Subject: Desk plotter that writes with a real pen

Hello,

We are a small workshop that assembles desktop machines for schools and small print shops. They order from our catalogue and expect a machine ready to run. Many ask for an XY pen plotter for handwritten letters, certificates and signatures. We would like one in the catalogue, at about 200 a year.

It must write a field of 180 x 297 mm, a page of letter text between 15 mm side margins. The paper is often a long certificate, so a sheet 250 mm wide and of any length must be able to lie flat through the machine. It should take our customers' own pens, 7 to 12 mm thick and up to 30 g. Between words the pen must clear the paper by at least 5 mm, and it should keep writing over dips of 2 mm. A stroke drawn twice should land within 0.3 mm. Moves between words should reach 100 mm/s.

Without its leads it may take up 450 mm in width, 650 mm in depth and 150 mm in height. A teacher carries it between rooms, so 3 kg at most. Some schools will screw it to a board. Pupils lean on things: a hand pressing down with 50 N on the frame, a motor or the electronics housing must do no harm. Rooms reach 40 °C.

It takes its drawing commands by USB. Power comes from our stock 12 V, 3 A adapter with a 5.5 x 2.1 mm plug, and the machine should draw no more than 20 W.

This is a cheap product and price matters a great deal. We can't pay for moulds or dies, and two people put everything together with hand tools.

Regards

The designer's answer:

**What the page and the leaning hand ask**

Writing loads are small: a fine-liner needs about half a newton, a ball pen 1 N or more. The 50 N hand sizes the frame, and the 0.3 mm repeat sizes the guides and the pen's pivot. At 200 a year without moulds, shaped pieces are printed and long ones are sawn from stock profile.

**The paper lies still**

| Choice | Taken | Turned down | Why |
|---|---|---|---|
| What moves | Gantry on two side rails, no bed | Moving bed | It sweeps 2 x 297 = 594 mm, leaving 56 mm of the depth for its frame |
| Support | Beam held at both ends | Arm on one carriage | Even at 180 mm, 50 N is 9 N m; over wheels 46 mm apart, about 200 N |
| Rails | 20 mm V-slot | 12 mm steel rod | The rod sags 0.33 mm under 50 N at mid-span and weighs 444 g; the profile sags 0.15 mm and weighs 226 g |
| Drive | Toothed belt | Screw of 8 mm lead | 100 mm/s needs 750 rpm, against 150 |
| Pen lift | Swinging arm | Slide | A slide needs another play-free linear guide |

Four feet stand 282 mm apart in the clear, and the cross rails run 14 mm above the table, so a long sheet passes under them.

**Where 310 and 408 come from**

Across: 180 of writing, 5 spare, a 68 head, and on each side 14.5 from rail axis to carriage plate plus a 14 shelf. That makes 310 between side rails and 185 of travel.

Along: the upper wheels stop on the rear feet when the gantry's middle is 47.3 before the rear cross rail's axis. At the front a 12 mm pen must stay 1 mm off the cross rail, which puts the gantry 60.6 from that rail's axis. With 300 of travel the cross rails stand 408 apart. Stops under the side rails set the front limit.

The profile's second moment is about 6,700 mm⁴. The worst push is on the outer edge of the beam's motor. It puts 50 x 342 / 267 = 64 N on the right carriage, and the side rail sags 0.19 mm at mid-span. Its stress there is 64 x 408 / 4 / 670 = 10 MPa, and 6063-T6 yields at 170 or more.

**Belts inside the rails**

Each belt lies in the two side slots of its own rail, so it adds no height. It is 6 mm wide in a 7.2 mm mouth. The idler's 6.5 and the pulley's 7 mm tracks keep it off the lips.

A 20-tooth pulley gives 40 mm a turn, or 0.0125 mm a sixteenth step. At 0.7 A peak the motor gives 0.063 N m running: 0.063 / 0.00637 = 9.9 N at the belt. Two motors give the gantry 19.8 N. I allow 4 N for acceleration, wheels and leads, still to be tested. The head has one motor of the same kind.

Each belt is set to 12 N a run. The idler brackets slide 2.5 mm either way to tension it.

**Keeping two unlinked sides square**

One motor and a cross shaft would also drive both sides, but the shaft needs bearings and couplings across 310 mm. A second 140 g motor is simpler to fit. The beam then has to keep the carriages square. It sits in a 20.4 mm saddle on each, between crush ribs 19.92 apart. The ribs are only 10 mm apart along the beam, so 0.1 mm of play there could become 2.7 mm over the 267 mm between saddles. The gantry is therefore checked for square before its screws are tightened.

Each carriage has three V-wheels; the third sits on an eccentric spacer that takes out the play. Wide 14 mm washers spread the axle bolts' pull: 1.5 N m on M5 is about 1,500 N, or 12 to 15 MPa on the plastic.

**A pen that swings**

The arm turns on two flanged ball bearings, preloaded by a spring washer. In a plain 11 mm bore, 0.05 mm of play would move the tip, 78 mm away, by 0.35 mm.

A torsion spring of 0.7 mm wire, wound up by 50 degrees, gives about 27 N mm. Over 56 mm that is 0.48 N at the tip, and the arm's weight brings it to about 0.55 N. The servo's horn only lifts the arm, by 7 mm at the tip, and draws clear for writing. With a 30 g pen the arm resists with about 40 N mm. The horn meets it 20 mm from the pivot, so it pushes with 2 N; 11 mm from the servo's shaft that is 0.022 N m of its 0.16.

The price is sideways movement. The tip lies 56 mm beside and 55 mm below the pivot, so it shifts sideways about as much as it rises or falls.

**Pieces**

| Pieces | Material | Process and what it asks |
|---|---|---|
| Side rails, cross rails, beam | Aluminium 6063-T6 | Bought profile, sawn square; side rails drilled and tapped in a jig |
| Feet, motor mounts | PETG | Printed on a side, so that layers run along post and tongue |
| Carriages, idler brackets, stops, belt guides | PETG | Printed flat and solid |
| Pen plate, pen arm, knob | PETG | Printed solid; bearing bore reamed |
| Control box, lid | PETG | Printed, open side up |
| Pivot sleeve | Brass C360 | Turned; journal to h6 |
| Pen spring | Spring steel | Wound |
| Driver shield | FR4 | Two-layer board |

The motor mount's tongue has to carry the leaning hand. With 50 N on the motor's outer edge, the first screw hole sees 50 x 51.7 = 2,580 N mm. Over 15.5 x 7² / 6 = 127 mm³ that is 20 MPa. Cold PETG bears about 45; its strength at 62 °C has to be found before release, and the tongue thickened if that is too little.

The four feet are alike, and their flanges reach 42 mm to either side of the cross rail's axis. With the gantry at the rear, a hand on a rear motor's outer edge has 50 x 50 = 2,500 N mm against about 22.6 x 141 = 3,190 from the weight. With a reach of 26 mm it would have 3,300 against 2,800, and the machine would tip. About 48 N then rests on the edge of one flange, 27.5 mm from its post. At 8 mm thick the flange bends 0.14 mm, which lets the front rise about 2 mm; at 5 mm thick it would be about 9. The screws at the rail ends keep 20 mm of room above the flanges for the short arm of a key.

Bought parts include the steppers, pulleys, idlers, wheels, bearings, servo, an Uno R3 controller and three A4988 drivers.

**Leads and power**

The control box sits on the rear cross rail. Four leads leave through grommets, each with a tie behind it. The two moving leads lie in a loop on the table at the right and are tied to the beam's motor mount, so no pull reaches a plug. There is no drag chain: it would add cost for a machine this light.

**Order of assembly and service**

1. Feet go on the cross rails, then the side rails slide through. The tapped holes set the 408 mm.
2. Stops, motors and idlers follow.
3. The head goes on the beam, then the beam's motor, idler and belt, then both carriages. The gantry goes on the rails.
4. The shelf screws go in before the lower wheels, whose axles then cover them.
5. The two side belts, pen lift, box and leads come last.

A belt is changed by cutting its four ties.

**Check against the brief**

| Target | Verdict |
|---|---|
| Field 180 x 297 | Met: 185 x 300 travel |
| Sheet 250 wide, any length | Met: 282 between feet; leads rest on a long sheet's tail. The tip hangs 34 to the left of the head's middle, so the field can't be centred on a sheet this wide |
| Pens 7 to 12 mm, 30 g | Size and weight met: 13 mm hexagonal bore with thumb screw. Pressure missed for ball pens: 0.55 N. The pen plate has a hook for a band that adds some, but the band must still be chosen and supplied |
| Lift 5 mm | Met: 7 mm |
| Dips of 2 mm | Met: follows 3 mm, but the line shifts sideways by about the dip's depth |
| Repeat 0.3 mm | To be tested |
| 100 mm/s | To be tested |
| 450 x 650 x 150 | Met: 406 x 576 x 134 with the idlers slid right out |
| 3 kg | To be weighed; estimate 2.3 kg, of which profile 0.88 and motors 0.42 |
| Screwed to a board | Met: four holes in each foot; the side rail runs 30 above them, so the screws need an angled driver or go in from under the board |
| 50 N hand | Rails and tipping met by the sums above, though the front may rise about 2 mm unless the feet are screwed down; carriages and idler brackets to be worked out; warm motor mounts and the control box with its lid to be tested |
| 40 °C room | To be tested; motors estimated 22 K warmer, so 62 °C on PETG good to about 70 |
| 12 V, 20 W | To be measured; estimate 1.1 A, 13 W |
| USB, 5.5 x 2.1 plug | Sockets met: type B on the Uno, 5.5 x 2.1 jack in the box's rear wall. The firmware that reads the commands must still be chosen, loaded and tested |
| No moulds, hand tools | Met: shaped pieces are printed, turned or wound; keys, screwdrivers, a soldering iron and a vice join them |
| Low price | Not costed; bought parts and printing hours must be priced for 200 a year before release |

Left out for the price, and still to be put to the buyer: the motors run open loop without limit switches, so a blocked move loses position; switches would let the machine find it again. There is no stop button; pulling the supply plug stops the drives. If that won't do in a classroom, the 12 V line needs a switch. The driver modules can be plugged in the wrong way round, so a 2 mm hole in the shield beside each one marks the end where its current trimmer belongs.

design.py (build123d, millimetres) builds the pieces and their assembly, and ends with product, the parts list, where each made piece names the folder of its shop programs. Its other words: bodies: what moves as one, the first standing still; joins: how the copies of a body hold; joints: a tree, each at 0 in the pose drawn; stops: copies that meet at the end of a range; couples: gears, screws, belts and cables; followers: pushed along until they touch; springs: their two ends; cables: drawn only; order: each copy with the way it comes from, and how far; show: about six seconds of the product at work; in_place: wound, tied or threaded where it sits; yearly: how many are made in a year; spec: the ratings, loads, sizes and flows of such a product; drives: what moves each axis; tools: tool points with their payload; tolerances: datums, sizes and fits that matter, by piece. Part 1 of 3:

FILE: design.py
"""Handwriting plotter: a belt-driven gantry on V-slot rails, with a servo-lifted slanted pen.

It writes a field of 180 x 297, which is a page of letter text between side margins of 15; it does not reach a sheet's full width.
"""

from math import cos, pi, radians, sin, sqrt

from build123d import *


# Frame
SPAN_X, SPAN_Y = 310, 408  # between the side rails, between the cross rails
SIDE_LENGTH, BEAM_LENGTH = 500, 330
CROSS_LENGTH = 310
SIDE_Z, CROSS_Z, BEAM_Z = 48, 24, 97
BEAM_X = -2.5  # the beam's middle
GANTRY_Y, HEAD_X = 19, -13
FIT, LEAD_IN = 0.4, 0.5  # play of a rail in a printed tunnel, chamfer of its mouth
M3_CLEAR, M4_CLEAR, M5_CLEAR = 3.4, 4.5, 5.3
M3_NUT_AF, M3_NUT_H, M3_NUT_POCKET = 5.5, 2.4, 5.8
M3_WASHER, M3_WIDE_WASHER = (7, 3.2, 0.5), (9, 3.2, 0.8)  # outside, bore, thickness
INSERT_D = 4  # brass heat-set insert, M3 x 4
TAB, TONGUE_T, BRACKET_T = 5, 7, 6  # plastic under the M4 screws of feet and carriages, of motor mounts, of idler brackets

# 20 x 20 V-slot profile with the wide mouth, and its slot nut
RAIL, RAIL_CORNER, RAIL_CORE, RAIL_BORE = 20, 1.5, 7.8, 4.2
SLOT_MOUTH, SLOT_VEE, SLOT_LIP, SLOT_WIDE, RAIL_WEB = 7.2, 9.2, 1.8, 11, 1.5
HALF = RAIL / 2
SLOT_NUT_LENGTH, SLOT_NUT_WIDE, SLOT_NUT_DEEP, SLOT_NUT_NECK = 9.5, 9.8, 3, 1.3
SLOT_NUT_NECK_W, SLOT_NUT_BALL_D, SLOT_NUT_BALL_AT = 5.9, 2.4, 3.4
RAIL_SCREWS = (5.5, 15.5)  # from the rail's end

# Foot
FOOT_W, FOOT_D, FOOT_H, FOOT_EDGE = 28, 29, 62, 1
FLANGE_D, FLANGE_T, FLANGE_HOLES = 84, 8, (16, 40)  # it reaches out so far that a hand on a rear motor can't tip the machine
FOOT_WINDOW, FOOT_SINK_D, FOOT_SINK = 19, 7, 1
FOOT_TAP = 3  # M3, through the side rail's core
BELT_GROOVE_W, BELT_GROOVE = 8, 0.8
CROSS_SCREW, CROSS_SCREW_POCKET = 7, 8.5  # from the cross rail's end

# NEMA 17 stepper
MOTOR_W, MOTOR_CORNER, MOTOR_HOLES = 42.3, 4, 31
CAP_FRONT, STACK, CAP_REAR, CAP_LUG = 8, 7, 9, 2
MOTOR_LENGTH = CAP_FRONT + STACK + CAP_REAR
PILOT_D, PILOT_H, SHAFT_D, SHAFT_LENGTH, SHAFT_FLAT = 22, 2, 5, 24, 0.5
MOTOR_THREAD, STACK_SEAM = 5, (1, 0.4)
MOTOR_PLUG_Z, MOTOR_SOCKET_OUT, MOTOR_PLUG_OUT = 17, 5, 8

# Motor mount and idler bracket
MOTOR_OUT, IDLER_OUT = 25, 16  # axis to the rail's end
MOUNT_W, MOUNT_TOP, MOUNT_DECK, MOUNT_CORNER = 42, 13, 4, 3
MOUNT_WINDOW_W, TONGUE, TONGUE_ROOT, KEY_WAY_D = 31, 21, 15, 7.4
MOUNT_TIE_X, MOUNT_TIE_SLOT = 7, (3.2, 1.6)
BRACKET_NOSE, BRACKET_LAP, BRACKET_CORNER, TENSION_TRAVEL = 11.5, 23, 4, 2.5

# GT2 belt drive
BELT_PITCH, BELT_W, BELT_T, BELT_TOOTH = 2, 6, 1.4, 0.75
PULLEY_TEETH, PULLEY_TIP_D, PULLEY_D, PULLEY_TRACK, PULLEY_TOP, PULLEY_SCREW_Z = 20, 12.22, 16, 7, 10.5, 7
MM_PER_TURN = PULLEY_TEETH * BELT_PITCH
IDLER_D, IDLER_FLANGE_D, IDLER_W, IDLER_TRACK = 16, 20, 9, 6.5  # on either flange of idler or pulley, the belt clears the slot's lips
BEARING_695, BEARING_625 = (5, 13, 4, 7.6), (5, 16, 5, 8.5)  # bore, outside, width, inner ring
SHIM_D, SHIM_T = 7.5, 1
GRIP, IDLER_GRIP = 0.04, 0.015  # interference in plastic, and of a bearing in aluminium

# Wheels and carriages
WHEEL_D, WHEEL_W, WHEEL_FLAT = 24, 10.2, 5.2
STOP_W, STOP_SCREW = 12, 12  # front end stop under each side rail, and its screw from the face that the wheel meets
WHEEL_PITCH, WHEEL_PRELOAD = 46, 0.06  # the eccentric presses all three wheels into the vees
AXLE_OFF = 20 - WHEEL_PRELOAD
SPACER_D, SPACER_L = 8, 8
AXLE_WASHER_D, AXLE_WASHER_T, COLLAR_WASHER_BORE = 14, 1, 8  # on both faces of a plate or idler bracket: 1.5 N m on the axle gives 12 to 15 MPa
ECCENTRIC_AF, ECCENTRIC_THROW, COLLAR_D, COLLAR_L, COLLAR_HOLE = 10, 0.75, 7.1, 3, 7.3
IDLER_SEAT = -IDLER_W / 2 - SHIM_T - AXLE_WASHER_T  # top of the idler bracket's boss, from the rail's axis
HUB_HALF = SHIM_T / 2 + BEARING_625[2]
PLATE_BACK = HUB_HALF + SPACER_L + AXLE_WASHER_T  # rail's axis to a carriage plate
Y_PLATE_W, Y_PLATE_T, Y_PLATE_LOW = 66, 4, 27
SHELF_W, SHELF_T, SHELF_SCREW, SHELF_END_R = 14, 6, 9, 4
SEAT_Y = BEAM_Z - HALF - SIDE_Z  # the beam's underside
SHELF_LOW = SEAT_Y - TAB
SADDLE_W, CHEEK_H, CHEEK_TOP, CHEEK_ROOT = RAIL + FIT, 5, 2, 7
CRUSH_RIB_D, CRUSH_RIB_PITCH, CRUSH_RIB_GAP = 1.6, 10, RAIL - 2 * GRIP  # two on each cheek, and the room between their crests
PEG_HOLES, PEG_HOLE_DROP, PEG_HOLE_D = 32, 5, 3
PEG_SLOT_L = 3.6  # the far hole is drawn out, to take up the scatter of two prints
GUIDE_L, GUIDE_W, GUIDE_T, PEG_D, PEG_L = 56, 15, 4, 2.8, 3.4
X_PLATE_W, X_PLATE_T = 68, 7
X_PLATE_LOW, X_PLATE_HIGH = 29, 30
X_HEAD_POCKET_D, X_HEAD_POCKET = AXLE_WASHER_D + 0.6, 4
ANCHOR_POST, ANCHOR_SLOT, ANCHOR_H, ANCHOR_END, FINGER_H = 22.5, 3, 6.6, 48, 10
POST_R = (GUIDE_T + Y_PLATE_T) / 2
TIES_AT, TIE_W, TIE_T, TIE_HEAD = (38.5, 44.5), 2.5, 1, (4.4, 3.6, 4.2)
AXLE_D = 5
HEAD_TIE_Z = -15  # where the servo's lead crosses the top axle

# Pen plate, measured from the head's centre on the beam's axis
PEN_PLATE_LEFT, PEN_PLATE_RIGHT, PEN_PLATE_LOW, PEN_PLATE_HIGH, PEN_PLATE_T = -23, 30, -67, 26, 5
PEN_PLATE_BACK = PLATE_BACK + X_PLATE_T
PEN_PLATE_FRONT = PEN_PLATE_BACK + PEN_PLATE_T
PEN_SCREWS, PEN_SCREW_Y, PEN_SLOT_Y, PEN_SLOT_LENGTH = 27, 6.5, 8.5, 13.4
HOOK_AT, HOOK_W, HOOK_OUT = (25, -9), 5, 7
PIVOT, BOSS_D, BOSS_H, ARM_GAP = (22, -42), 15, 3.6, 0.6

# Pivot: two flanged MF85 ball bearings back to back on a flanged sleeve, held without play by a curved spring washer
BEARING_MF85, MF85_FLANGE_D, MF85_FLANGE_T, MF85_SHIELD_D, MF85_SHIELD = (5, 8, 2.5, 6), 9.2, 0.6, 7.2, 0.2
SLEEVE_PLAY = 0.01  # the inner rings slide on the journal, so that the spring washer can move them
SLEEVE_D, SLEEVE_BORE, SLEEVE_CHAMFER, SLEEVE_NECK_D, SLEEVE_FLANGE_D, SLEEVE_FLANGE_T = BEARING_MF85[0] - SLEEVE_PLAY, 3.2, 0.3, 5.8, 10, 2
SLEEVE_SEAT_D, ARM_BORE, ARM_RECESS_D = SLEEVE_FLANGE_D + 0.2, BEARING_MF85[1] - GRIP, MF85_FLANGE_D + 0.4
WAVE_D, WAVE_BORE, WAVE_T, WAVE_FREE, WAVE_FITTED = 7, 5.1, 0.15, 0.9, 0.5  # it presses with 6 N

# Pen arm, measured from the pivot and the arm's rear face
ARM_TILT, ARM_LENGTH, ARM_H, ARM_W, ARM_HUB_D = 21, 33, 9, 11, 13
ARM_TAIL, ARM_TAIL_T = 10, 4
ARM_REAR = PEN_PLATE_FRONT + BOSS_H + ARM_GAP
SLEEVE_L = BOSS_H + ARM_GAP + ARM_W + WAVE_FITTED
RING_D, RING_BORE_AF, RING_Z = 21, 13, 13.5
RING_H = 12  # taller than the arm, to bear the thumb screw and to lie on the printer's bed with the hub
RING_NUT_Z, RING_NOSE_Z, RING_NOSE_W = 22, 26.5, 10
HEEL_LENGTH, HEEL_T = 32, 4
PEN_D, PEN_LENGTH, PEN_BALL = 9, 140, 0.4
THICKEST_PEN = 12  # the ring clamps pens from 7 across to this
PEN_Z, THICKEST_PEN_Z = (RING_Z - (RING_BORE_AF - d) / 2 / cos(radians(30)) for d in (PEN_D, THICKEST_PEN))
PEN_DROP = (BEAM_Z + PIVOT[1] + ARM_LENGTH * sin(radians(ARM_TILT)) - PEN_BALL) / cos(radians(ARM_TILT))
KNOB_D, KNOB_H, KNOB_RIBS, KNOB_FLOOR, THUMB_SCREW_L = 12, 7, 10, 4.6, 20
SPRING_WIRE, SPRING_R, SPRING_COILS, SPRING_PITCH, SPRING_PRELOAD = 0.7, 3.5, 3.5, 0.8, 50
SPRING_LEGS, SPRING_ROOM, SPRING_SLOT = (7, 10), 2, 2.2
SLEEVE_SHOULDER = BOSS_H + ARM_GAP + SPRING_ROOM

# SG90 servo
SERVO_AT, SERVO_L, SERVO_W, SERVO_OFFSET, SERVO_HOLES, SERVO_PILOT = (-9, -55), 22.5, 12, 5.25, 28, 1.9
SERVO_BELOW, SERVO_TAB_T, SERVO_TAB_L, SERVO_ABOVE, SERVO_NOSE = 18.5, 2.5, 32.5, 4, 8
HORN_L, HORN_TIP_R, HORN_REST, HORN_Z, HORN_T = 15, 2, 45, 10.7, 1.8
HORN_CLEAR, HORN_SWING = -6, 20  # from where the horn meets the arm: writing, and pen up
HEEL_Y = SERVO_AT[1] + HORN_L * sin(radians(HORN_REST)) + HORN_TIP_R - PIVOT[1]

# Control box, measured from the middle of its underside
BOX_AT, BOX_L, BOX_W, BOX_H, BOX_WALL, BOX_FLOOR = (28.5, 213), 80, 60, 54, 2, 2.5
BOX_SCREWS, BOX_SCREW_Y = 40, SPAN_Y / 2 - BOX_AT[1]
LID_T, LID_OVER, LID_LIP, LID_NOTCH, LID_NOTCH_X = 2, 1, 3, (20, 5), 3
LID_SCREWS, LID_SCREW_DROP, LID_LUG, LID_PILOT, LID_LIP_T = 66, 5, 8, 2.5, 1.6
WRAP_D, SUPPLY_LEAD_D = 6, 3
HEAD_LEAD_Y = (AXLE_D + WRAP_D) / 2 + TIE_T
ENTRIES, ENTRY_PITCH = 4, 13.5  # for the leads, in the rear wall
LID_PAD_W, LID_PAD = 46, 1.6
ENTRY_Z, GROMMET_WALL, GROMMET_LIP = 47, 1.5, 1.5
VENT, VENT_PITCH, VENTS, VENTS_X = (22, 2.5), 6, 9, -7
SIDE_PORT_D = 8.5  # before the Uno's own jack
JACK_AT, JACK_HOLE_D = (30, 37), 8.2  # supply inlet in the rear wall, for a 5.5 x 2.1 barrel plug
JACK_THREAD_D, JACK_RIM, JACK_BACK, BARREL_D, BARREL_L = 8, 2, 13, 5.5, 9.5
ADAPTER_PLUG_D, ADAPTER_PLUG_H, ADAPTER_PLUG_L = 9, 13, 22

# Uno R3 outline, holes and headers, measured from the board's corner
UNO_L, UNO_W, PCB_T, UNO_Z, UNO_GAP, PIN_PITCH, PIN = 68.6, 53.3, 1.6, 7.5, 2.4, 2.54, 0.64
UNO_HOLES = [(13.97, 2.54), (66.04, 7.62), (66.04, 35.56)]
UNO_HEADERS = [(27.94, 2.54, 8), (45.72, 50.8, 8), (50.8, 2.54, 6), (18.8, 50.8, 10)]  # first pin, pins
UNO_SOCKET_H, HEADER_H = 8.5, 2.5
USB_Y, USB_W, USB_H, USB_OUT, USB_PLUG_L = 38.1, 12, 10.9, 6.3, 44  # USB type B
USB_L, UNO_JACK_Y, UNO_JACK_Z = 16, 7.6, 6.5
SHIELD_Z = PCB_T + UNO_SOCKET_H + HEADER_H

# Driver shield, measured like the Uno
SHIELD_CORNER = 1
DRIVERS_AT = [(23 + 18 * k, 33) for k in range(3)]
DRIVER_L, DRIVER_W, DRIVER_ROWS, DRIVER_Z, DRIVER_CHIP_H = 20.3, 15.2, 12.7, 11, 1
DRIVER_TRIMMER_Y = 7.5  # at the DIR end of an A4988 module, which faces the digital headers
DRIVER_MARK_D, DRIVER_MARK_Y = 2, 13  # hole in the shield that marks the trimmer's end, from the module's middle
DRIVER_HOLE_D = 1  # for the tails of standard 2.54 socket strips
MOTOR_SOCKETS_AT = [(29.5 + 14 * k, 10) for k in range(3)]
SUPPLY_SOCKET_AT, SERVO_HEADER_AT = (7, 18.5), (17, 10)
XH_PITCH, XH_W, XH_H, XH_PLUG_H = 2.5, 5.75, 7, 9.8  # JST XH

ON_FLOOR = (Align.CENTER, Align.CENTER, Align.MIN)
HANGING = (Align.CENTER, Align.CENTER, Align.MAX)
FLIP = Rot(180, 0, 0)


# ---------------------------------------------------------------- rails

def rail_slot():
    """Corners of the slot that opens toward +y."""
    inner = HALF - SLOT_LIP
    web = RAIL_WEB / sqrt(2)
    right = [(SLOT_VEE / 2, HALF), (SLOT_MOUTH / 2, HALF - (SLOT_VEE - SLOT_MOUTH) / 2), (SLOT_MOUTH / 2, inner),
             (SLOT_WIDE / 2, inner), (SLOT_WIDE / 2, SLOT_WIDE / 2 + web), (RAIL_CORE / 2 - web, RAIL_CORE / 2)]
    return [(-x, y) for x, y in right] + right[::-1]


def rail_section():
    with BuildSketch() as section:
        RectangleRounded(RAIL, RAIL, RAIL_CORNER)
        with PolarLocations(0, 4):
            Polygon(*rail_slot(), align=None, mode=Mode.SUBTRACT)
        Circle(RAIL_BORE / 2, mode=Mode.SUBTRACT)
    return section.sketch


def rail(length):
    with BuildPart() as part:
        extrude(Plane.YZ * rail_section(), amount=length / 2, both=True)
    return part.part


def make_side_rail():
    """Tapped for the screws of its two feet, which these holes set at their distance."""
    with BuildPart() as part:
        add(rail(SIDE_LENGTH))
        with GridLocations(SPAN_Y, 0, 2, 1):
            Hole(FOOT_TAP / 2)
    return part.part


def make_cross_rail():
    return rail(CROSS_LENGTH)


def make_beam():
    return rail(BEAM_LENGTH)


# ---------------------------------------------------------------- printed frame pieces

def make_foot():
    """Stands on z = 0, with the cross rail's socket toward +x."""
    tunnel = RAIL + FIT
    with BuildPart() as foot:
        with BuildSketch(Plane.YZ):
            Rectangle(FOOT_D, FOOT_H, align=(Align.CENTER, Align.MIN))
            Rectangle(FLANGE_D, FLANGE_T, align=(Align.CENTER, Align.MIN))
        extrude(amount=FOOT_W / 2, both=True)
        chamfer(foot.edges().group_by(Axis.Z)[-1], FOOT_EDGE)
        # The side rail is drawn up against its tunnel's roof, the cross rail down on its socket's floor.
        with Locations((0, 0, SIDE_Z - FIT / 2)):
            Box(tunnel, FOOT_D, tunnel, mode=Mode.SUBTRACT)
        with Locations(((SPAN_X - CROSS_LENGTH) / 2, 0, CROSS_Z + FIT / 2)):
            Box(FOOT_W, tunnel, tunnel, align=(Align.MIN, Align.CENTER, Align.CENTER), mode=Mode.SUBTRACT)
        mouths = [*foot.faces().filter_by(Plane.XZ), foot.faces().sort_by(Axis.X)[-1]]
        chamfer([e for face in mouths for wire in face.inner_wires() for e in wire.edges()], LEAD_IN)
        with Locations((tunnel / 2, 0, SIDE_Z)):  # the belt's way to the carriage
            Box(2 * BELT_GROOVE, FOOT_D, BELT_GROOVE_W, mode=Mode.SUBTRACT)
        with Locations((0, 0, CROSS_Z)):
            Box(FOOT_W, FOOT_WINDOW, FOOT_WINDOW, mode=Mode.SUBTRACT)
        with Locations((0, 0, FOOT_H)):
            Cylinder(M3_CLEAR / 2, FOOT_H - SIDE_Z, align=HANGING, mode=Mode.SUBTRACT)
            Cylinder(FOOT_SINK_D / 2, FOOT_SINK, align=HANGING, mode=Mode.SUBTRACT)
        with Locations((CROSS_SCREW, 0, 0)):
            Cylinder(M4_CLEAR / 2, CROSS_Z, align=ON_FLOOR, mode=Mode.SUBTRACT)
            Cylinder(CROSS_SCREW_POCKET / 2, CROSS_Z - HALF - TAB, align=ON_FLOOR, mode=Mode.SUBTRACT)
        with GridLocations(*FLANGE_HOLES, 2, 2):
            Cylinder(M3_CLEAR / 2, FLANGE_T, align=ON_FLOOR, mode=Mode.SUBTRACT)
    return foot.part


def make_end_stop():
    """Lies under a side rail along x, round its screw; it butts on the front foot, which places it."""
    with BuildPart() as stop:
        with BuildSketch() as plan:
            with Locations((STOP_SCREW, 0)):
                Rectangle(STOP_L, STOP_W, align=(Align.MAX, Align.CENTER))
            chamfer(plan.vertices(), LEAD_IN)
            Circle(M4_CLEAR / 2, mode=Mode.SUBTRACT)
        extrude(amount=TAB)
    return stop.part


def make_motor_mount():
    """Round the motor's axis, on the rail's centre line; the rail lies toward -x and butts on deck and floor."""
    low, deck = -HALF - TAB, MOUNT_TOP - MOUNT_DECK
    seat_r = PILOT_D / 2 + 0.5
    with BuildPart() as mount:
        with BuildSketch(Plane.XY.offset(low)) as plan:
            with Locations((-MOTOR_OUT, 0)):
                Rectangle(MOTOR_OUT + MOUNT_W / 2, MOUNT_W, align=(Align.MIN, Align.CENTER))
            chamfer(plan.vertices(), MOUNT_CORNER)
        extrude(amount=MOUNT_TOP - low)
        with BuildSketch(Plane.XY.offset(-HALF)) as tongue:  # it runs on under the floor as a rib
            with Locations((TONGUE_ROOT - MOTOR_OUT, 0)):
                Rectangle(TONGUE + TONGUE_ROOT, RAIL, align=(Align.MAX, Align.CENTER))
            chamfer(tongue.vertices(), 2)
        extrude(amount=-TONGUE_T)
        Box(2 * MOTOR_OUT, MOUNT_WINDOW_W, 2 * deck, mode=Mode.SUBTRACT)
        with BuildSketch(Plane.XY.offset(deck)):  # NEMA 17 pilot, with a peak that prints unsupported
            Circle(seat_r)
            Rectangle(seat_r, seat_r, rotation=45, align=Align.MIN)
            with GridLocations(MOTOR_HOLES, MOTOR_HOLES, 2, 2):
                Circle(M3_CLEAR / 2)
        extrude(amount=MOUNT_DECK, mode=Mode.SUBTRACT)
        with Locations((0, 0, MOUNT_TOP)):
            Cone(seat_r, seat_r + LEAD_IN, LEAD_IN, align=HANGING, mode=Mode.SUBTRACT)
        with BuildSketch(Plane.XY.offset(low)):  # ways for the key and the washers, and room for the shaft's end
            Circle(4)
            with GridLocations(MOTOR_HOLES, MOTOR_HOLES, 2, 2):
                Circle(KEY_WAY_D / 2)
        extrude(amount=deck + M3_WASHER[2] - low, mode=Mode.SUBTRACT)
        with BuildSketch(Plane.XZ.offset(-MOUNT_W / 2)):  # slots for the tie that holds the gantry's leads
            with Locations((MOUNT_TIE_X, 0)), GridLocations(0, 2 * WRAP_D + MOUNT_TIE_SLOT[1], 1, 2):
                Rectangle(*MOUNT_TIE_SLOT)
        extrude(amount=(MOUNT_W - MOUNT_WINDOW_W) / 2, mode=Mode.SUBTRACT)
        with Locations(*[(-MOTOR_OUT - at, 0, -HALF) for at in RAIL_SCREWS]):
            Cylinder(M4_CLEAR / 2, TONGUE_T, align=HANGING, mode=Mode.SUBTRACT)
    return mount.part


def make_idler_bracket():
    """Round the idler's axis, on the rail's centre line; it slides under the rail, which lies toward +x."""
    with BuildPart() as bracket:
        with BuildSketch(Plane.XY.offset(-HALF)) as plan:
            with Locations((-BRACKET_NOSE, 0)):
                Rectangle(BRACKET_NOSE + IDLER_OUT + BRACKET_LAP, RAIL, align=(Align.MIN, Align.CENTER))
            fillet(plan.vertices().group_by(Axis.X)[0], BRACKET_CORNER)
            with Locations((IDLER_OUT + sum(RAIL_SCREWS) / 2, 0)):  # tensioning slot
                SlotCenterToCenter(RAIL_SCREWS[1] - RAIL_SCREWS[0] + 2 * TENSION_TRAVEL, M4_CLEAR, mode=Mode.SUBTRACT)
        extrude(amount=-BRACKET_T)
        with Locations((0, 0, -HALF)):  # boss for the wide washer under the idler
            Cylinder(AXLE_WASHER_D / 2, HALF + IDLER_SEAT, align=ON_FLOOR)
        with Locations((0, 0, IDLER_SEAT)):
            CounterSinkHole(M5_CLEAR / 2, M5_CLEAR / 2 + 0.3, counter_sink_angle=90)
    return bracket.part


# ---------------------------------------------------------------- carriages: x along the rail, y up, z out from its axis

PAIR_ABOVE = [(-WHEEL_PITCH / 2, AXLE_OFF), (WHEEL_PITCH / 2, AXLE_OFF)]
PAIR_BELOW = [(x, -y) for x, y in PAIR_ABOVE]
ONE_ABOVE, ONE_BELOW = (0, AXLE_OFF), (0, -AXLE_OFF)
BOTH_ENDS = [Rot(0, 0, 0), Rot(0, 0, 180)]


def anchor_fingers():
    """The two fingers that the belt's ends are tied to, grooved behind for the ties."""
    with BuildPart() as fingers:
        with Locations(Pos(0, 0, PLATE_BACK)), Locations(*BOTH_ENDS):
            with Locations((ANCHOR_POST, 0)):
                Box(ANCHOR_END - ANCHOR_POST, FINGER_H, Y_PLATE_T, align=(Align.MIN, Align.CENTER, Align.MIN))
            with Locations(*[(at, 0) for at in TIES_AT]):
                Box(TIE_W + 0.5, FINGER_H, TIE_T, align=ON_FLOOR, mode=Mode.SUBTRACT)
    return fingers.part


def belt_ways():
    """By these the belt's two ends pass through guide and carriage, each half round a post, which takes most of the pull off the ties."""
    inner = ANCHOR_POST - ANCHOR_SLOT
    with BuildPart() as ways:
        with BuildSketch(Plane.XZ):
            with Locations((inner, HALF)):
                Rectangle(ANCHOR_END - inner, PEN_PLATE_BACK - HALF, align=Align.MIN)
            with Locations((ANCHOR_END, PLATE_BACK)):
                SlotOverall(2 * (ANCHOR_END - ANCHOR_POST), 2 * POST_R, mode=Mode.SUBTRACT)
        extrude(amount=ANCHOR_H / 2, both=True)
        mirror(about=Plane.YZ)
    return ways.part


def make_belt_guide():
    """Pegged and glued to a carriage's back, against which the belt draws it; it keeps the belt in line with the rail's slot."""
    with BuildPart() as guide:
        with BuildSketch(Plane.XY.offset(PLATE_BACK)):
            RectangleRounded(GUIDE_L, GUIDE_W, 2)
        extrude(amount=-GUIDE_T)
        with Locations((0, -PEG_HOLE_DROP, PLATE_BACK)), GridLocations(PEG_HOLES, 0, 2, 1):
            Cylinder(PEG_D / 2, PEG_L, align=ON_FLOOR)
        chamfer(guide.edges().group_by(Axis.Z)[-1], 0.4)
        add(belt_ways(), mode=Mode.SUBTRACT)
    return guide.part


def peg_holes():
    """For the belt guide's pegs, with a lead-in behind: the round hole places the guide, and the slot keeps it level."""
    with BuildPart() as holes:
        for wider, depth, taper in ((0, X_PLATE_T, 0), (2 * LEAD_IN, LEAD_IN, 45)):
            with BuildSketch(Plane.XY.offset(PLATE_BACK)):
                with Locations((-PEG_HOLES / 2, -PEG_HOLE_DROP)):
                    Circle((PEG_HOLE_D + wider) / 2)
                with Locations((PEG_HOLES / 2, -PEG_HOLE_DROP)):
                    SlotOverall(PEG_SLOT_L + wider, PEG_HOLE_D + wider)
            extrude(amount=depth, taper=taper)
    return holes.part


def crush_ribs():
    """They stand just proud of the saddle's cheeks and give way to the beam as it is pushed in; so they keep the gantry square."""
    with BuildPart() as ribs:
        with BuildSketch(Plane.XZ.offset(-SEAT_Y)):
            with Locations((0, PLATE_BACK + SHELF_W / 2)), GridLocations(CRUSH_RIB_GAP + CRUSH_RIB_D, CRUSH_RIB_PITCH, 2, 2):
                Circle(CRUSH_RIB_D / 2)
        extrude(amount=LEAD_IN - CHEEK_H)
        chamfer(ribs.edges().group_by(Axis.Y)[-1], LEAD_IN)
    return ribs.part


def shelf_section():
    """The shelf, with a saddle for the beam, whose two cheeks carry the crush ribs."""
    wall, top, crest = SADDLE_W / 2, SHELF_LOW + SHELF_T, SEAT_Y + CHEEK_H
    right = [(Y_PLATE_W / 2, SHELF_LOW), (Y_PLATE_W / 2, top), (HALF + CHEEK_ROOT, top), (HALF + CHEEK_TOP, crest),
             (wall + LEAD_IN, crest), (wall, crest - LEAD_IN), (wall, SEAT_Y)]
    with BuildSketch() as shelf:
        Polygon(*right, *[(-x, y) for x, y in right[::-1]], align=None)
        fillet([corner for corner in shelf.vertices().filter_by_position(Axis.Y, SEAT_Y, crest) if abs(corner.X) > HALF + CHEEK_ROOT + 1], SHELF_END_R)
    return shelf.sketch


def make_y_carriage():
    with BuildPart() as carriage:
        with BuildSketch(Plane.XY.offset(PLATE_BACK)) as plate:
            with Locations((0, -Y_PLATE_LOW)):
                Rectangle(Y_PLATE_W, Y_PLATE_LOW + SHELF_LOW, align=(Align.CENTER, Align.MIN))
            fillet(plate.vertices().group_by(Axis.Y)[0], 1)
        extrude(amount=Y_PLATE_T)
        add(peg_holes(), mode=Mode.SUBTRACT)
        with Locations(*[(*xy, PLATE_BACK + Y_PLATE_T) for xy in PAIR_ABOVE]):
            CounterSinkHole(M5_CLEAR / 2, M5_CLEAR / 2 + 0.3, counter_sink_angle=90)
        with Locations(Pos(*ONE_BELOW, PLATE_BACK) * Pos(ECCENTRIC_THROW, 0) * FLIP):
            CounterSinkHole(COLLAR_HOLE / 2, COLLAR_HOLE / 2 + 0.3, counter_sink_angle=90)
        extrude(Pos(0, 0, PLATE_BACK) * shelf_section(), amount=SHELF_W)
        add(crush_ribs())
        with Locations(Plane.XZ.offset(-SEAT_Y) * Pos(0, PLATE_BACK + SHELF_SCREW)):
            Cylinder(M4_CLEAR / 2, TAB, align=ON_FLOOR, mode=Mode.SUBTRACT)
        add(anchor_fingers())
        add(belt_ways(), mode=Mode.SUBTRACT)
    return carriage.part


def make_x_carriage():
    with BuildPart() as carriage:
        with BuildSketch(Plane.XY.offset(PLATE_BACK)):
            with Locations((0, -X_PLATE_LOW)):
                RectangleRounded(X_PLATE_W, X_PLATE_LOW + X_PLATE_HIGH, 1, align=(Align.CENTER, Align.MIN))
            with Locations(*PAIR_BELOW):
                Circle(M5_CLEAR / 2, mode=Mode.SUBTRACT)
        extrude(amount=X_PLATE_T)
        add(peg_holes(), mode=Mode.SUBTRACT)
        with Locations(Pos(*ONE_ABOVE, PLATE_BACK) * Pos(ECCENTRIC_THROW, 0) * FLIP):
            CounterSinkHole(COLLAR_HOLE / 2, COLLAR_HOLE / 2 + 0.3, counter_sink_angle=90)
        with BuildSketch(Plane.XY.offset(PEN_PLATE_BACK)):  # the axles' heads and washers lie under the pen plate, the top one with room to orbit
            with Locations(*PAIR_BELOW):
                Circle(X_HEAD_POCKET_D / 2)
            with Locations((ECCENTRIC_THROW, AXLE_OFF)):
                Circle(X_HEAD_POCKET_D / 2 + ECCENTRIC_THROW)
        extrude(amount=-X_HEAD_POCKET, mode=Mode.SUBTRACT)
        with Locations((0, PEN_SCREW_Y, PEN_PLATE_BACK)), GridLocations(PEN_SCREWS, 0, 2, 1):  # for brass inserts
            CounterSinkHole(INSERT_D / 2, INSERT_D / 2 + 0.3, counter_sink_angle=90)
        add(anchor_fingers())
        add(belt_ways(), mode=Mode.SUBTRACT)
    return carriage.part


# ---------------------------------------------------------------- pen lift

def spring_slot(leg, side):
    """Plan of the room for one leg of the spring, which bears on its outer wall."""
    with BuildSketch() as slot:
        with Locations((0, side * (SPRING_R + SPRING_WIRE / 2 - SPRING_SLOT / 2))):
            Rectangle(leg + 1, SPRING_SLOT, align=(Align.MAX, Align.CENTER))
    return slot.sketch


def make_pen_plate():
    boss_top = PEN_PLATE_FRONT + BOSS_H
    with BuildPart() as plate:
        with BuildSketch(Plane.XY.offset(PEN_PLATE_BACK)) as outline:
            with Locations((PEN_PLATE_LEFT, PEN_PLATE_LOW)):
                Rectangle(PEN_PLATE_RIGHT - PEN_PLATE_LEFT, PEN_PLATE_HIGH - PEN_PLATE_LOW, align=Align.MIN)
            fillet(outline.vertices(), 3)
            with Locations((0, PEN_SLOT_Y)), GridLocations(PEN_SCREWS, 0, 2, 1):
                SlotOverall(PEN_SLOT_LENGTH, M3_CLEAR, rotation=90, mode=Mode.SUBTRACT)
            with Locations(Pos(*SERVO_AT) * Pos(SERVO_OFFSET, 0)):  # SG90 window and pilot holes
                Rectangle(SERVO_L + 0.5, SERVO_W + 0.5, mode=Mode.SUBTRACT)
                with GridLocations(SERVO_HOLES, 0, 2, 1):
                    Circle(SERVO_PILOT / 2, mode=Mode.SUBTRACT)
        extrude(amount=PEN_PLATE_T)
        chamfer(plate.faces().sort_by(Axis.Z)[-1].outer_wire().edges(), 0.4)
        with BuildSketch(Plane.YZ.offset(HOOK_AT[0])):  # spare hook: a band from here to the arm's tail adds pressure for a ball pen; none is supplied
            with Locations((HOOK_AT[1], PEN_PLATE_FRONT)):
                Polygon((-3.5, 0), (1, 0), (1, HOOK_OUT - 3.5), (3, HOOK_OUT - 1.5), (3, HOOK_OUT), (-2, HOOK_OUT), align=None)
        extrude(amount=HOOK_W / 2, both=True)
        with Locations((*PIVOT, PEN_PLATE_FRONT)):
            Cylinder(BOSS_D / 2, BOSS_H, align=ON_FLOOR)
        with Locations((*PIVOT, boss_top)):  # seat for the sleeve's flange, with the spring's coil above it
            CounterBoreHole(M3_CLEAR / 2, SLEEVE_SEAT_D / 2, BOSS_H)
            Cone(SLEEVE_SEAT_D / 2, SLEEVE_SEAT_D / 2 + 0.3, 0.3, align=HANGING, mode=Mode.SUBTRACT)
        extrude(Pos(*PIVOT, boss_top) * Rot(0, 0, -ARM_TILT) * spring_slot(SPRING_LEGS[0], 1), amount=-SPRING_ROOM, mode=Mode.SUBTRACT)
    return plate.part


def make_pen_arm():
    """Round the pivot, its rear face on z = 0; the ring lies toward -x and the pen along y."""
    ring = Plane.XZ * Pos(-ARM_LENGTH, RING_Z, -ARM_HUB_D / 2)
    heel = [Vector(x, HEEL_Y).rotate(Axis.Z, ARM_TILT) for x in (-HEEL_LENGTH, 0)]
    with BuildPart() as arm:
        Cylinder(ARM_HUB_D / 2, ARM_W, align=ON_FLOOR)
        Box(ARM_LENGTH, ARM_H, ARM_W, align=(Align.MAX, Align.CENTER, Align.MIN))
        with Locations((0, -ARM_H / 2, 0)):  # the tail
            Box(ARM_TAIL, ARM_TAIL_T, ARM_TAIL_T, align=Align.MIN)
        with BuildSketch():  # the heel that the horn lifts
            Polygon(*heel, (-ARM_LENGTH, 0), align=None)
        extrude(amount=HEEL_T, dir=(0, 0, 1))
        with BuildSketch(Plane(ring)):
            Circle(RING_D / 2)
            Rectangle(RING_NOSE_W, RING_NOSE_Z - RING_Z, align=(Align.CENTER, Align.MIN))
        extrude(amount=RING_H)
        with BuildSketch(Plane(ring)):  # two flats of the bore make a vee for the pen
            RegularPolygon(RING_BORE_AF / 2, 6, major_radius=False, rotation=30)
        extrude(amount=RING_H, mode=Mode.SUBTRACT)
        with Locations((-ARM_LENGTH, 0, RING_Z)):
            Cylinder(M3_CLEAR / 2, RING_D, align=ON_FLOOR, mode=Mode.SUBTRACT)
        with BuildSketch(Plane.XY.offset(RING_NUT_Z)):  # the nut drops in from above, and stays when the screw is out
            with Locations((-ARM_LENGTH, 0)):
                RegularPolygon(M3_NUT_POCKET / 2, 6, major_radius=False, rotation=30)
                Rectangle(M3_NUT_POCKET, ARM_HUB_D, align=(Align.CENTER, Align.MIN))
        extrude(amount=M3_NUT_H + 0.2, mode=Mode.SUBTRACT)
        # One bore for both bearings, a recess for each flange, and behind the rear one room for the spring
        with Locations((0, 0, ARM_W)):
            CounterBoreHole(ARM_BORE / 2, ARM_RECESS_D / 2, MF85_FLANGE_T)
        Cylinder(ARM_RECESS_D / 2, SPRING_ROOM + MF85_FLANGE_T, align=ON_FLOOR, mode=Mode.SUBTRACT)
        extrude(spring_slot(SPRING_LEGS[1], -1), amount=SPRING_ROOM, mode=Mode.SUBTRACT)
    return arm.part


def make_pivot_sleeve():
    """Stands on its flange, which spreads the pivot screw's pull over the plate; the rear bearing lies against its shoulder."""
    with BuildPart() as sleeve:
        Cylinder(SLEEVE_FLANGE_D / 2, SLEEVE_FLANGE_T, align=ON_FLOOR)
        Cylinder(SLEEVE_NECK_D / 2, SLEEVE_SHOULDER, align=ON_FLOOR)
        Cylinder(SLEEVE_D / 2, SLEEVE_L, align=ON_FLOOR)
        rims = sleeve.edges().filter_by(GeomType.CIRCLE).sort_by(Axis.Z)
        chamfer([rims[0], rims[-1]], SLEEVE_CHAMFER)
        Hole(SLEEVE_BORE / 2)
    return sleeve.part


def make_pivot_bearing_outer():
    """Outer ring of an MF85 with its sunk shields, the flange on z = 0."""
    _, outside, width, inner = BEARING_MF85
    with BuildPart() as outer:
        Cylinder(outside / 2, width, align=ON_FLOOR)
        Cylinder(MF85_FLANGE_D / 2, MF85_FLANGE_T, align=ON_FLOOR)
        with Locations(FLIP, Pos(0, 0, width)):
            CounterBoreHole(inner / 2 + 0.02, MF85_SHIELD_D / 2, MF85_SHIELD)
    return outer.part


def make_wave_washer():
    """Curved spring washer at its free height: its crown lies on z = 0, and its two tips are pressed down to the fitted height."""
    bow = WAVE_FREE - WAVE_T
    radius = ((WAVE_D / 2) ** 2 + bow**2) / (2 * bow)
    with BuildPart() as washer:
        with BuildSketch(Plane.XZ):
            with Locations((0, radius + WAVE_T)):
                Circle(radius + WAVE_T)
                Circle(radius, mode=Mode.SUBTRACT)
        extrude(amount=WAVE_D, both=True)
        Cylinder(WAVE_D / 2, 2 * WAVE_FREE, align=ON_FLOOR, mode=Mode.INTERSECT)
        Hole(WAVE_BORE / 2)
    return washer.part


def make_pen_spring():
    """Left-hand torsion spring round z; the leg at z = 0 lies in the plate's boss, the other in the arm."""
    rise = SPRING_COILS * SPRING_PITCH
    with BuildPart() as spring:
        with BuildSketch(Plane.YZ):
            with Locations((SPRING_R, 0)):
                Circle(SPRING_WIRE / 2)
        coil = Edge.make_helix(SPRING_PITCH, rise, SPRING_R, lefthand=True).rotate(Axis.Z, 90)
        sweep(path=coil, is_frenet=True)
        with Locations(Plane.YZ * Pos(SPRING_R, 0)):
            Cylinder(SPRING_WIRE / 2, SPRING_LEGS[0], align=HANGING)
        with Locations(Plane.YZ * Pos(-SPRING_R, rise)):
            Cylinder(SPRING_WIRE / 2, SPRING_LEGS[1], align=HANGING)
    return spring.part


def make_knob():
    with BuildPart() as knob:
        with BuildSketch():
            Circle(KNOB_D / 2)
            with PolarLocations(KNOB_D / 2 + 0.4, KNOB_RIBS):
                Circle(1, mode=Mode.SUBTRACT)
        extrude(amount=KNOB_H)
        with BuildSketch(Plane.XZ, mode=Mode.PRIVATE) as envelope:
            Rectangle(KNOB_D / 2 + 0.1, KNOB_H, align=Align.MIN)
            chamfer(envelope.vertices().group_by(Axis.X)[-1], 0.9)
        revolve(envelope.sketch, Axis.Z, mode=Mode.INTERSECT)
        Hole(3.2 / 2)
        with BuildSketch(Plane.XY.offset(KNOB_FLOOR)):  # the screw's head keys in, and a thin nut clamps the floor
            RegularPolygon(M3_NUT_POCKET / 2, 6, major_radius=False)
        extrude(amount=KNOB_H, mode=Mode.SUBTRACT)
    return knob.part


def make_pen():
    """Along z, from the middle of its ball point."""
    r, top = PEN_D / 2, PEN_LENGTH - PEN_BALL
    with BuildPart() as pen:
        with BuildSketch(Plane.XZ) as side:
            Polygon((0, 0), (PEN_BALL, 0), (1.2, 4), (2.2, 4.5), (r - 0.7, 18), (r - 0.4, 32), (r, 33), (r, top - 11), (r - 0.4, top - 10), (r - 0.4, top), (0, top), align=None)
            fillet(side.vertices().group_by(Axis.Y)[-1].sort_by(Axis.X)[-1], 2)
        revolve(axis=Axis.Z)
        Sphere(PEN_BALL)
    return pen.part


def make_servo():
    """SG90 case, round its shaft, with the face of its tabs on z = 0."""
    with BuildPart() as servo:
        with Locations((SERVO_OFFSET, 0, 0)):
            with Locations((0, 0, -SERVO_BELOW)):
                Box(SERVO_L, SERVO_W, SERVO_BELOW + SERVO_ABOVE, align=ON_FLOOR)
            Box(SERVO_TAB_L, SERVO_W, SERVO_TAB_T, align=HANGING)
            with GridLocations(SERVO_HOLES, 0, 2, 1):
                Cylinder(1.2, SERVO_TAB_T, align=HANGING, mode=Mode.SUBTRACT)
        Cylinder(SERVO_W / 2 - 0.1, SERVO_NOSE, align=ON_FLOOR)
        with Locations((SERVO_W / 2, 0, 0)):
            Cylinder(2.7, SERVO_NOSE, align=ON_FLOOR)
        Cylinder(2.45, SERVO_NOSE, align=ON_FLOOR, mode=Mode.SUBTRACT)
    return servo.part


def make_servo_horn():
    """The servo's output shaft with its horn, which points along x."""
    top = HORN_Z + HORN_T
    with BuildPart() as horn:
        Cylinder(2.4, top, align=ON_FLOOR)
        with Locations((0, 0, top)):
            Cylinder(3.5, top - SERVO_NOSE - 0.1, align=HANGING)
        with BuildSketch(Plane.XY.offset(HORN_Z)):
            Polygon((0, -3), (HORN_L, -HORN_TIP_R), (HORN_L, HORN_TIP_R), (0, 3), align=None)
            with Locations((HORN_L, 0)):
                Circle(HORN_TIP_R)
            with Locations(*[(HORN_L - 2.5 * k, 0) for k in range(4)]):
                Circle(0.5, mode=Mode.SUBTRACT)
        extrude(amount=HORN_T)
        with Locations((0, 0, top)):
            Cylinder(2.3, 1, align=HANGING, mode=Mode.SUBTRACT)
    return horn.part


# ---------------------------------------------------------------- stepper: face on z = 0, shaft toward -z, plug toward +x

def motor_plan(corner):
    with BuildSketch() as plan:
        Rectangle(MOTOR_W, MOTOR_W)
        chamfer(plan.vertices(), corner)
        fillet(plan.vertices(), 3)
    return plan.sketch


def motor_lugs():
    """The corners by which the end caps reach over the stack."""
    with BuildSketch() as lugs:
        with GridLocations(MOTOR_W, MOTOR_W, 2, 2):
            Rectangle(14, 14)
        add(motor_plan(MOTOR_CORNER), mode=Mode.INTERSECT)
    return lugs.sketch


def make_motor_front_cap():
    with BuildPart() as cap:
        extrude(motor_plan(MOTOR_CORNER), amount=CAP_FRONT)
        extrude(Pos(0, 0, CAP_FRONT) * motor_lugs(), amount=CAP_LUG)
        Cylinder(PILOT_D / 2, PILOT_H, align=HANGING)
        with GridLocations(MOTOR_HOLES, MOTOR_HOLES, 2, 2):
            Cylinder(1.5, MOTOR_THREAD + 1, align=ON_FLOOR, mode=Mode.SUBTRACT)
        Hole(SHAFT_D / 2 + 0.02)
    return cap.part


def make_motor_stator():
    with BuildPart() as stator:
        extrude(Pos(0, 0, CAP_FRONT) * motor_plan(MOTOR_CORNER), amount=STACK)
        for z in (CAP_FRONT, CAP_FRONT + STACK - CAP_LUG):
            extrude(Pos(0, 0, z) * motor_lugs(), amount=CAP_LUG, mode=Mode.SUBTRACT)
        with Locations((0, 0, CAP_FRONT)), GridLocations(0, MOTOR_W, 1, 2):  # the seams of the stack
            Box(STACK_SEAM[0], 2 * STACK_SEAM[1], STACK, align=ON_FLOOR, mode=Mode.SUBTRACT)
        Hole(PILOT_D / 2 + 0.1)
    return stator.part


def make_motor_rear_cap():
    low = Pos(0, 0, CAP_FRONT + STACK)
    with BuildPart() as cap:
        extrude(low * motor_plan(MOTOR_CORNER), amount=CAP_REAR)
        chamfer(cap.edges().group_by(Axis.Z)[-1], 0.6)
        extrude(low * motor_lugs(), amount=-CAP_LUG)
        with Locations((0, 0, MOTOR_LENGTH)):
            Cone(7.5, 8.5, 1.5, align=HANGING, mode=Mode.SUBTRACT)
            CounterBoreHole(SHAFT_D / 2 + 0.02, 4, 4)
            with GridLocations(MOTOR_HOLES, MOTOR_HOLES, 2, 2):  # heads of the tie screws
                Cylinder(3.2, 2.5, align=HANGING, mode=Mode.SUBTRACT)
                with Locations((0, 0, -2.5)):
                    Cone(2.7, 2.2, 2.2, align=ON_FLOOR)
                Box(3, 0.7, 1.5, align=HANGING, mode=Mode.SUBTRACT)
                Box(0.7, 3, 1.5, align=HANGING, mode=Mode.SUBTRACT)
    return cap.part


def make_motor_rotor():
    with BuildPart() as rotor:
        with Locations((0, 0, -SHAFT_LENGTH)):
            Cylinder(SHAFT_D / 2, SHAFT_LENGTH + MOTOR_LENGTH - 2, align=ON_FLOOR)
        chamfer(rotor.edges().filter_by(GeomType.CIRCLE), 0.4)
        with Locations((0, 0, CAP_FRONT + STACK / 2)):
            Cylinder(PILOT_D / 2, STACK - 0.2)
        with Locations((SHAFT_D / 2 - SHAFT_FLAT, 0, -SHAFT_LENGTH)):
            Box(1, SHAFT_D, SHAFT_LENGTH - PILOT_H - 1, align=(Align.MIN, Align.CENTER, Align.MIN), mode=Mode.SUBTRACT)
    return rotor.part


def make_motor_socket():
    """JST PH, six ways, keyed."""
    with BuildPart() as socket:
        with Locations((MOTOR_W / 2, 0, MOTOR_PLUG_Z)):
            Box(MOTOR_SOCKET_OUT, 16, 5.5, align=(Align.MIN, Align.CENTER, Align.CENTER))
            with Locations((0.8, 0, 0)):
                Box(MOTOR_SOCKET_OUT, 13.8, 3.6, align=(Align.MIN, Align.CENTER, Align.CENTER), mode=Mode.SUBTRACT)
                Box(MOTOR_SOCKET_OUT, 8, 3, align=(Align.MIN, Align.CENTER, Align.MAX), mode=Mode.SUBTRACT)
    return socket.part


def make_motor_terminal_board():
    with BuildPart() as board:
        with Locations((MOTOR_W / 2, 0, MOTOR_PLUG_Z + 2.75)):
            Box(MOTOR_SOCKET_OUT - 0.5, 16, 1.2, align=(Align.MIN, Align.CENTER, Align.MIN))
    return board.part


def make_motor_plug():
    with BuildPart() as plug:
        with Locations((MOTOR_W / 2 + 0.8, 0, MOTOR_PLUG_Z)):
            Box(MOTOR_PLUG_OUT - 0.8, 13.8 + GRIP, 3.6 + GRIP, align=(Align.MIN, Align.CENTER, Align.CENTER))
            Box(MOTOR_PLUG_OUT - 0.8, 7.6, 2.6, align=(Align.MIN, Align.CENTER, Align.MAX))
    return plug.part


# ---------------------------------------------------------------- belt drive and wheels

def make_pulley():
    """The belt's middle is z = 0; the grub screws lie along +x and +y."""
    with BuildPart() as pulley:
        with BuildSketch():
            Circle(PULLEY_TIP_D / 2)
            with PolarLocations(PULLEY_TIP_D / 2 - BELT_TOOTH + 0.58, PULLEY_TEETH):
                Circle(0.58, mode=Mode.SUBTRACT)
        extrude(amount=PULLEY_TRACK / 2, both=True)
        with Locations((0, 0, PULLEY_TRACK / 2)):
            Cylinder(PULLEY_D / 2, PULLEY_TOP - PULLEY_TRACK / 2, align=ON_FLOOR)
        with Locations((0, 0, -PULLEY_TRACK / 2)):
            Cylinder(PULLEY_D / 2, 1.2, align=HANGING)
        Hole(SHAFT_D / 2 + 0.01)
        with Locations((0, 0, PULLEY_SCREW_Z)), Locations(Rot(0, 90, 0), Rot(-90, 0, 0)):
            Cylinder(1.5, PULLEY_D, align=ON_FLOOR, mode=Mode.SUBTRACT)
    return pulley.part


def make_idler():
    _, seat, width, _ = BEARING_695
    with BuildPart() as idler:
        Cylinder(IDLER_FLANGE_D / 2, IDLER_W)
        Cylinder(IDLER_FLANGE_D / 2, IDLER_TRACK, mode=Mode.SUBTRACT)
        Cylinder(IDLER_D / 2, IDLER_TRACK)
        with Locations(Location(), FLIP), Locations((0, 0, IDLER_W / 2)):
            CounterBoreHole(seat / 2 - 1, (seat - IDLER_GRIP) / 2, width)
    return idler.part


def belt_loop(r_idler, r_pulley, centres):
    """Plan of a band round two wheels, the idler at the origin."""
    lean = (r_idler - r_pulley) / centres
    nx, ny = lean, sqrt(1 - lean**2)
    a, b = (r_idler * nx, r_idler * ny), (centres + r_pulley * nx, r_pulley * ny)
    with BuildSketch() as loop:
        with BuildLine():
            Line(a, b)
            ThreePointArc(b, (centres + r_pulley, 0), (b[0], -b[1]))
            Line((b[0], -b[1]), (a[0], -a[1]))
            ThreePointArc((a[0], -a[1]), (-r_idler, 0), a)
        make_face()
    return loop.sketch


def belt(rail_length):
    """The belt as it lies in the slots; its teeth are drawn only round the idler."""
    centres, r = IDLER_OUT + rail_length + MOTOR_OUT, PULLEY_TIP_D / 2
    with BuildPart() as band:
        with BuildSketch():
            add(belt_loop(IDLER_D / 2 + BELT_T, r - BELT_TOOTH + BELT_T, centres))
            add(belt_loop(IDLER_D / 2, r - BELT_TOOTH, centres), mode=Mode.SUBTRACT)
            with Locations((centres, 0)):
                Circle(r, mode=Mode.SUBTRACT)
            with PolarLocations(IDLER_D / 2, 14, start_angle=96, angular_range=168, endpoint=True):
                Rectangle(2 * BELT_TOOTH, 0.8, mode=Mode.SUBTRACT)
            with Locations((IDLER_OUT / 2 + 1, 0)), GridLocations(BELT_PITCH, IDLER_D, IDLER_OUT // BELT_PITCH + 1, 2):
                Rectangle(0.8, 2 * BELT_TOOTH, mode=Mode.SUBTRACT)
        extrude(amount=BELT_W / 2, both=True)
    return band.part


def make_y_belt():
    return belt(SIDE_LENGTH)


def make_x_belt():
    return belt(BEAM_LENGTH)

def make_belt_end():
    """Where a belt comes along the guide, turns round its post and lies back along its finger."""
    post, outside = ANCHOR_POST + POST_R, POST_R + BELT_T
    with BuildPart() as end:
        with BuildSketch(Plane.XZ):
            with Locations((post, PLATE_BACK)):
                Circle(outside)
                Circle(POST_R, mode=Mode.SUBTRACT)
                Rectangle(outside, 2 * outside, align=(Align.MIN, Align.CENTER), mode=Mode.SUBTRACT)
            with Locations((post, PLATE_BACK + POST_R)):
                Rectangle(ANCHOR_END - post, BELT_T, align=Align.MIN)
            with Locations((post, PLATE_BACK - outside)):
                Rectangle(Y_PLATE_W / 2 - 1 - post, BELT_T, align=Align.MIN)
        extrude(amount=BELT_W / 2, both=True)
    return end.part


def make_cable_tie():
    """Drawn tight round a finger and the belt's end."""
    low, front = PLATE_BACK + TIE_T, PLATE_BACK + Y_PLATE_T
    half = [(FINGER_H / 2, low), (FINGER_H / 2, front), (BELT_W / 2, front + BELT_T)]
    with BuildSketch() as held:
        Polygon(*half, *[(-y, z) for y, z in half[::-1]], align=None)
    return tie_round(held.sketch, (FINGER_H / 2, (low + front + BELT_T) / 2))


def make_head_tie():
    """In a figure of eight round the top axle, which lies along z, and the servo's lead above it."""
    with BuildPart() as tie:
        Cylinder(AXLE_D / 2 + TIE_T, TIE_W)
        Hole(AXLE_D / 2)
        with Locations((0, HEAD_LEAD_Y)):
            add(lead_tie(WRAP_D))
    return tie.part


def make_mount_tie():
    """Through the two slots of the beam's motor mount, and round the two leads that lie along its rear wall."""
    with BuildSketch() as held:
        with Locations((MOUNT_WINDOW_W / 2, 0)):
            Rectangle((MOUNT_W - MOUNT_WINDOW_W) / 2 + WRAP_D / 2, 2 * WRAP_D, align=(Align.MIN, Align.CENTER))
        with Locations(((MOUNT_W + WRAP_D) / 2, 0)):
            SlotOverall(2 * WRAP_D, WRAP_D, rotation=90)
    return tie_round(held.sketch, (MOUNT_W / 2 + WRAP_D, 0))


def lead_tie(d):
    """Tight on a lead, behind its grommet, where it takes the pull."""
    with BuildSketch() as held:
        Circle(d / 2)
    return tie_round(held.sketch, (d / 2, 0))


def tie_round(section, head_at):
    """A cable tie round a section that lies across x, with its head toward +y."""
    with BuildPart() as tie:
        with BuildSketch(Plane.YZ):
            add(section)
            offset(amount=TIE_T)
            add(section, mode=Mode.SUBTRACT)
        extrude(amount=TIE_W / 2, both=True)
        with Locations((0, *head_at)):
            Box(*TIE_HEAD, align=(Align.CENTER, Align.MIN, Align.CENTER))
    return tie.part


def make_v_wheel():
    _, seat, _, _ = BEARING_625
    cone = (WHEEL_W - WHEEL_FLAT) / 2
    with BuildPart() as wheel:
        Cylinder(WHEEL_D / 2, WHEEL_W)
        chamfer(wheel.edges().filter_by(GeomType.CIRCLE), cone)
        with Locations(Location(), FLIP), Locations((0, 0, WHEEL_W / 2)):
            CounterBoreHole(seat / 2 - 1, (seat - GRIP) / 2, (WHEEL_W - SHIM_T) / 2)
    return wheel.part


def make_eccentric_spacer():
    with BuildPart() as spacer:
        Cylinder(SPACER_D / 2, 1.5, align=ON_FLOOR)
        with BuildSketch(Plane.XY.offset(1.5)):
            with Locations((ECCENTRIC_THROW, 0)):
                RegularPolygon(ECCENTRIC_AF / 2, 6, major_radius=False)
        extrude(amount=SPACER_L - 1.5)
        with Locations((ECCENTRIC_THROW, 0, SPACER_L)):
            Cylinder(COLLAR_D / 2, COLLAR_L, align=ON_FLOOR)
        Hole(2.55)
    return spacer.part


# ---------------------------------------------------------------- control box

UNO_IN_BOX = Pos(BOX_L / 2 - BOX_WALL - UNO_GAP, UNO_W / 2, UNO_Z) * Rot(0, 0, 180)
SHIELD_TOP = SHIELD_Z + PCB_T
ENTRIES_AT = [ENTRY_PITCH * (n - (ENTRIES - 1) / 2) for n in range(ENTRIES)]


def make_control_box():
    with BuildPart() as box:
        with BuildSketch():
            RectangleRounded(BOX_L, BOX_W, 1)
        extrude(amount=BOX_H)
        with Locations((0, 0, BOX_FLOOR)):
            Box(BOX_L - 2 * BOX_WALL, BOX_W - 2 * BOX_WALL, BOX_H, align=ON_FLOOR, mode=Mode.SUBTRACT)
        with Locations(UNO_IN_BOX):
            with Locations(*UNO_HOLES):  # bosses for brass inserts
                Cylinder(INSERT_D, UNO_Z - BOX_FLOOR, align=HANGING)
                Cylinder(INSERT_D / 2, UNO_Z - BOX_FLOOR, align=HANGING, mode=Mode.SUBTRACT)
            with Locations((-UNO_GAP, USB_Y, PCB_T + USB_H / 2)):
                Box(4 * BOX_WALL, USB_W + 1, USB_H + 1, mode=Mode.SUBTRACT)
            with Locations(Pos(-UNO_GAP, UNO_JACK_Y, PCB_T + UNO_JACK_Z) * Rot(0, 90, 0)):
                Cylinder(SIDE_PORT_D / 2, 4 * BOX_WALL, mode=Mode.SUBTRACT)
        with Locations((0, BOX_SCREW_Y)), GridLocations(BOX_SCREWS, 0, 2, 1):
            Cylinder(M4_CLEAR / 2, BOX_FLOOR, align=ON_FLOOR, mode=Mode.SUBTRACT)
        with BuildSketch(Plane.XZ.offset(-BOX_W / 2)):  # lead entries, inlet, lid screws and vents in the rear wall
            with Locations(*[(x, ENTRY_Z) for x in ENTRIES_AT]):  # keyholes, from which a lead lifts out with its grommet and plug
                Circle(WRAP_D / 2 + GROMMET_WALL)
                Rectangle(WRAP_D + GROMMET_WALL, BOX_H - ENTRY_Z, align=(Align.CENTER, Align.MIN))
            with Locations(JACK_AT):
                Circle(JACK_HOLE_D / 2)
            with Locations((0, BOX_H - LID_SCREW_DROP)), GridLocations(LID_SCREWS, 0, 2, 1):
                Circle(M3_CLEAR / 2)
            with Locations((VENTS_X, BOX_H / 2)), GridLocations(VENT_PITCH, 0, VENTS, 1):
                SlotOverall(*VENT, rotation=90)
        extrude(amount=BOX_WALL, mode=Mode.SUBTRACT)
    return box.part


def make_lid():
    """Its underside is z = 0."""
    inner_l, inner_w = BOX_L - 2 * BOX_WALL - FIT, BOX_W - 2 * BOX_WALL - FIT
    rear = BOX_W / 2 - BOX_WALL
    with BuildPart() as lid:
        with BuildSketch():
            RectangleRounded(BOX_L + 2 * LID_OVER, BOX_W + 2 * LID_OVER, 1)
            with Locations((LID_NOTCH_X, BOX_W / 2 + LID_OVER)):
                Rectangle(*LID_NOTCH, align=(Align.CENTER, Align.MAX), mode=Mode.SUBTRACT)
        extrude(amount=LID_T)
        with BuildSketch():  # lip on three sides
            Rectangle(inner_l, inner_w)
            with Locations((0, LID_LIP_T)):
                Rectangle(inner_l - 2 * LID_LIP_T, inner_w, mode=Mode.SUBTRACT)
        extrude(amount=-LID_LIP)
        chamfer(lid.faces().sort_by(Axis.Z)[0].edges(), 0.3)
        with Locations((0, LID_LIP_T / 2 - inner_w / 2, 0)):  # thicker inside the lip
            Box(inner_l - LID_LIP_T, LID_PAD_W, LID_PAD, align=(Align.CENTER, Align.MIN, Align.MAX))
        with Locations((0, rear, 0)), GridLocations(LID_SCREWS, 0, 2, 1):  # lugs
            Box(LID_LUG, LID_LUG, LID_SCREW_DROP + LID_LUG / 2, align=(Align.CENTER, Align.MAX, Align.MAX))
            with Locations(Pos(0, 0, -LID_SCREW_DROP) * Rot(90, 0, 0)):
                Cylinder(LID_PILOT / 2, LID_LUG, align=ON_FLOOR, mode=Mode.SUBTRACT)
    return lid.part


def grommet(d):
    """For a lead of d, round z, about the middle of the wall."""
    with BuildPart() as part:
        Cylinder(d / 2 + GROMMET_WALL + GROMMET_LIP, BOX_WALL + 2 * GROMMET_LIP)
        fillet(part.edges().filter_by(GeomType.CIRCLE), 1)
        Cylinder(d / 2 + GROMMET_WALL + GROMMET_LIP, BOX_WALL, mode=Mode.SUBTRACT)
        Cylinder(d / 2 + GROMMET_WALL, BOX_WALL)
        Hole(d / 2)
    return part.part


def make_supply_jack():
    """Panel socket for a 5.5 x 2.1 barrel plug; the wall's outer face is z = 0."""
    with BuildPart() as jack:
        Cylinder(5, JACK_RIM, align=ON_FLOOR)
        Cylinder(JACK_THREAD_D / 2, 8, align=HANGING)
        Cylinder(3.25, JACK_BACK, align=HANGING)
        with Locations((0, 0, JACK_RIM)):
            Hole((BARREL_D - GRIP) / 2, BARREL_L)
    return jack.part


def make_adapter_plug():
    """Angled barrel plug, with the jack's mouth at the origin and the lead toward +x."""
    with BuildPart() as plug:
        Cylinder(ADAPTER_PLUG_D / 2, ADAPTER_PLUG_H, align=ON_FLOOR)
        fillet(plug.edges().sort_by(Axis.Z)[-1], 1.5)
        Cylinder(BARREL_D / 2, BARREL_L, align=HANGING)
        with Locations(Plane.YZ * Pos(0, ADAPTER_PLUG_H - ADAPTER_PLUG_D / 2)):
            Cone(3.2, 2.2, ADAPTER_PLUG_L, align=ON_FLOOR)
    return plug.part
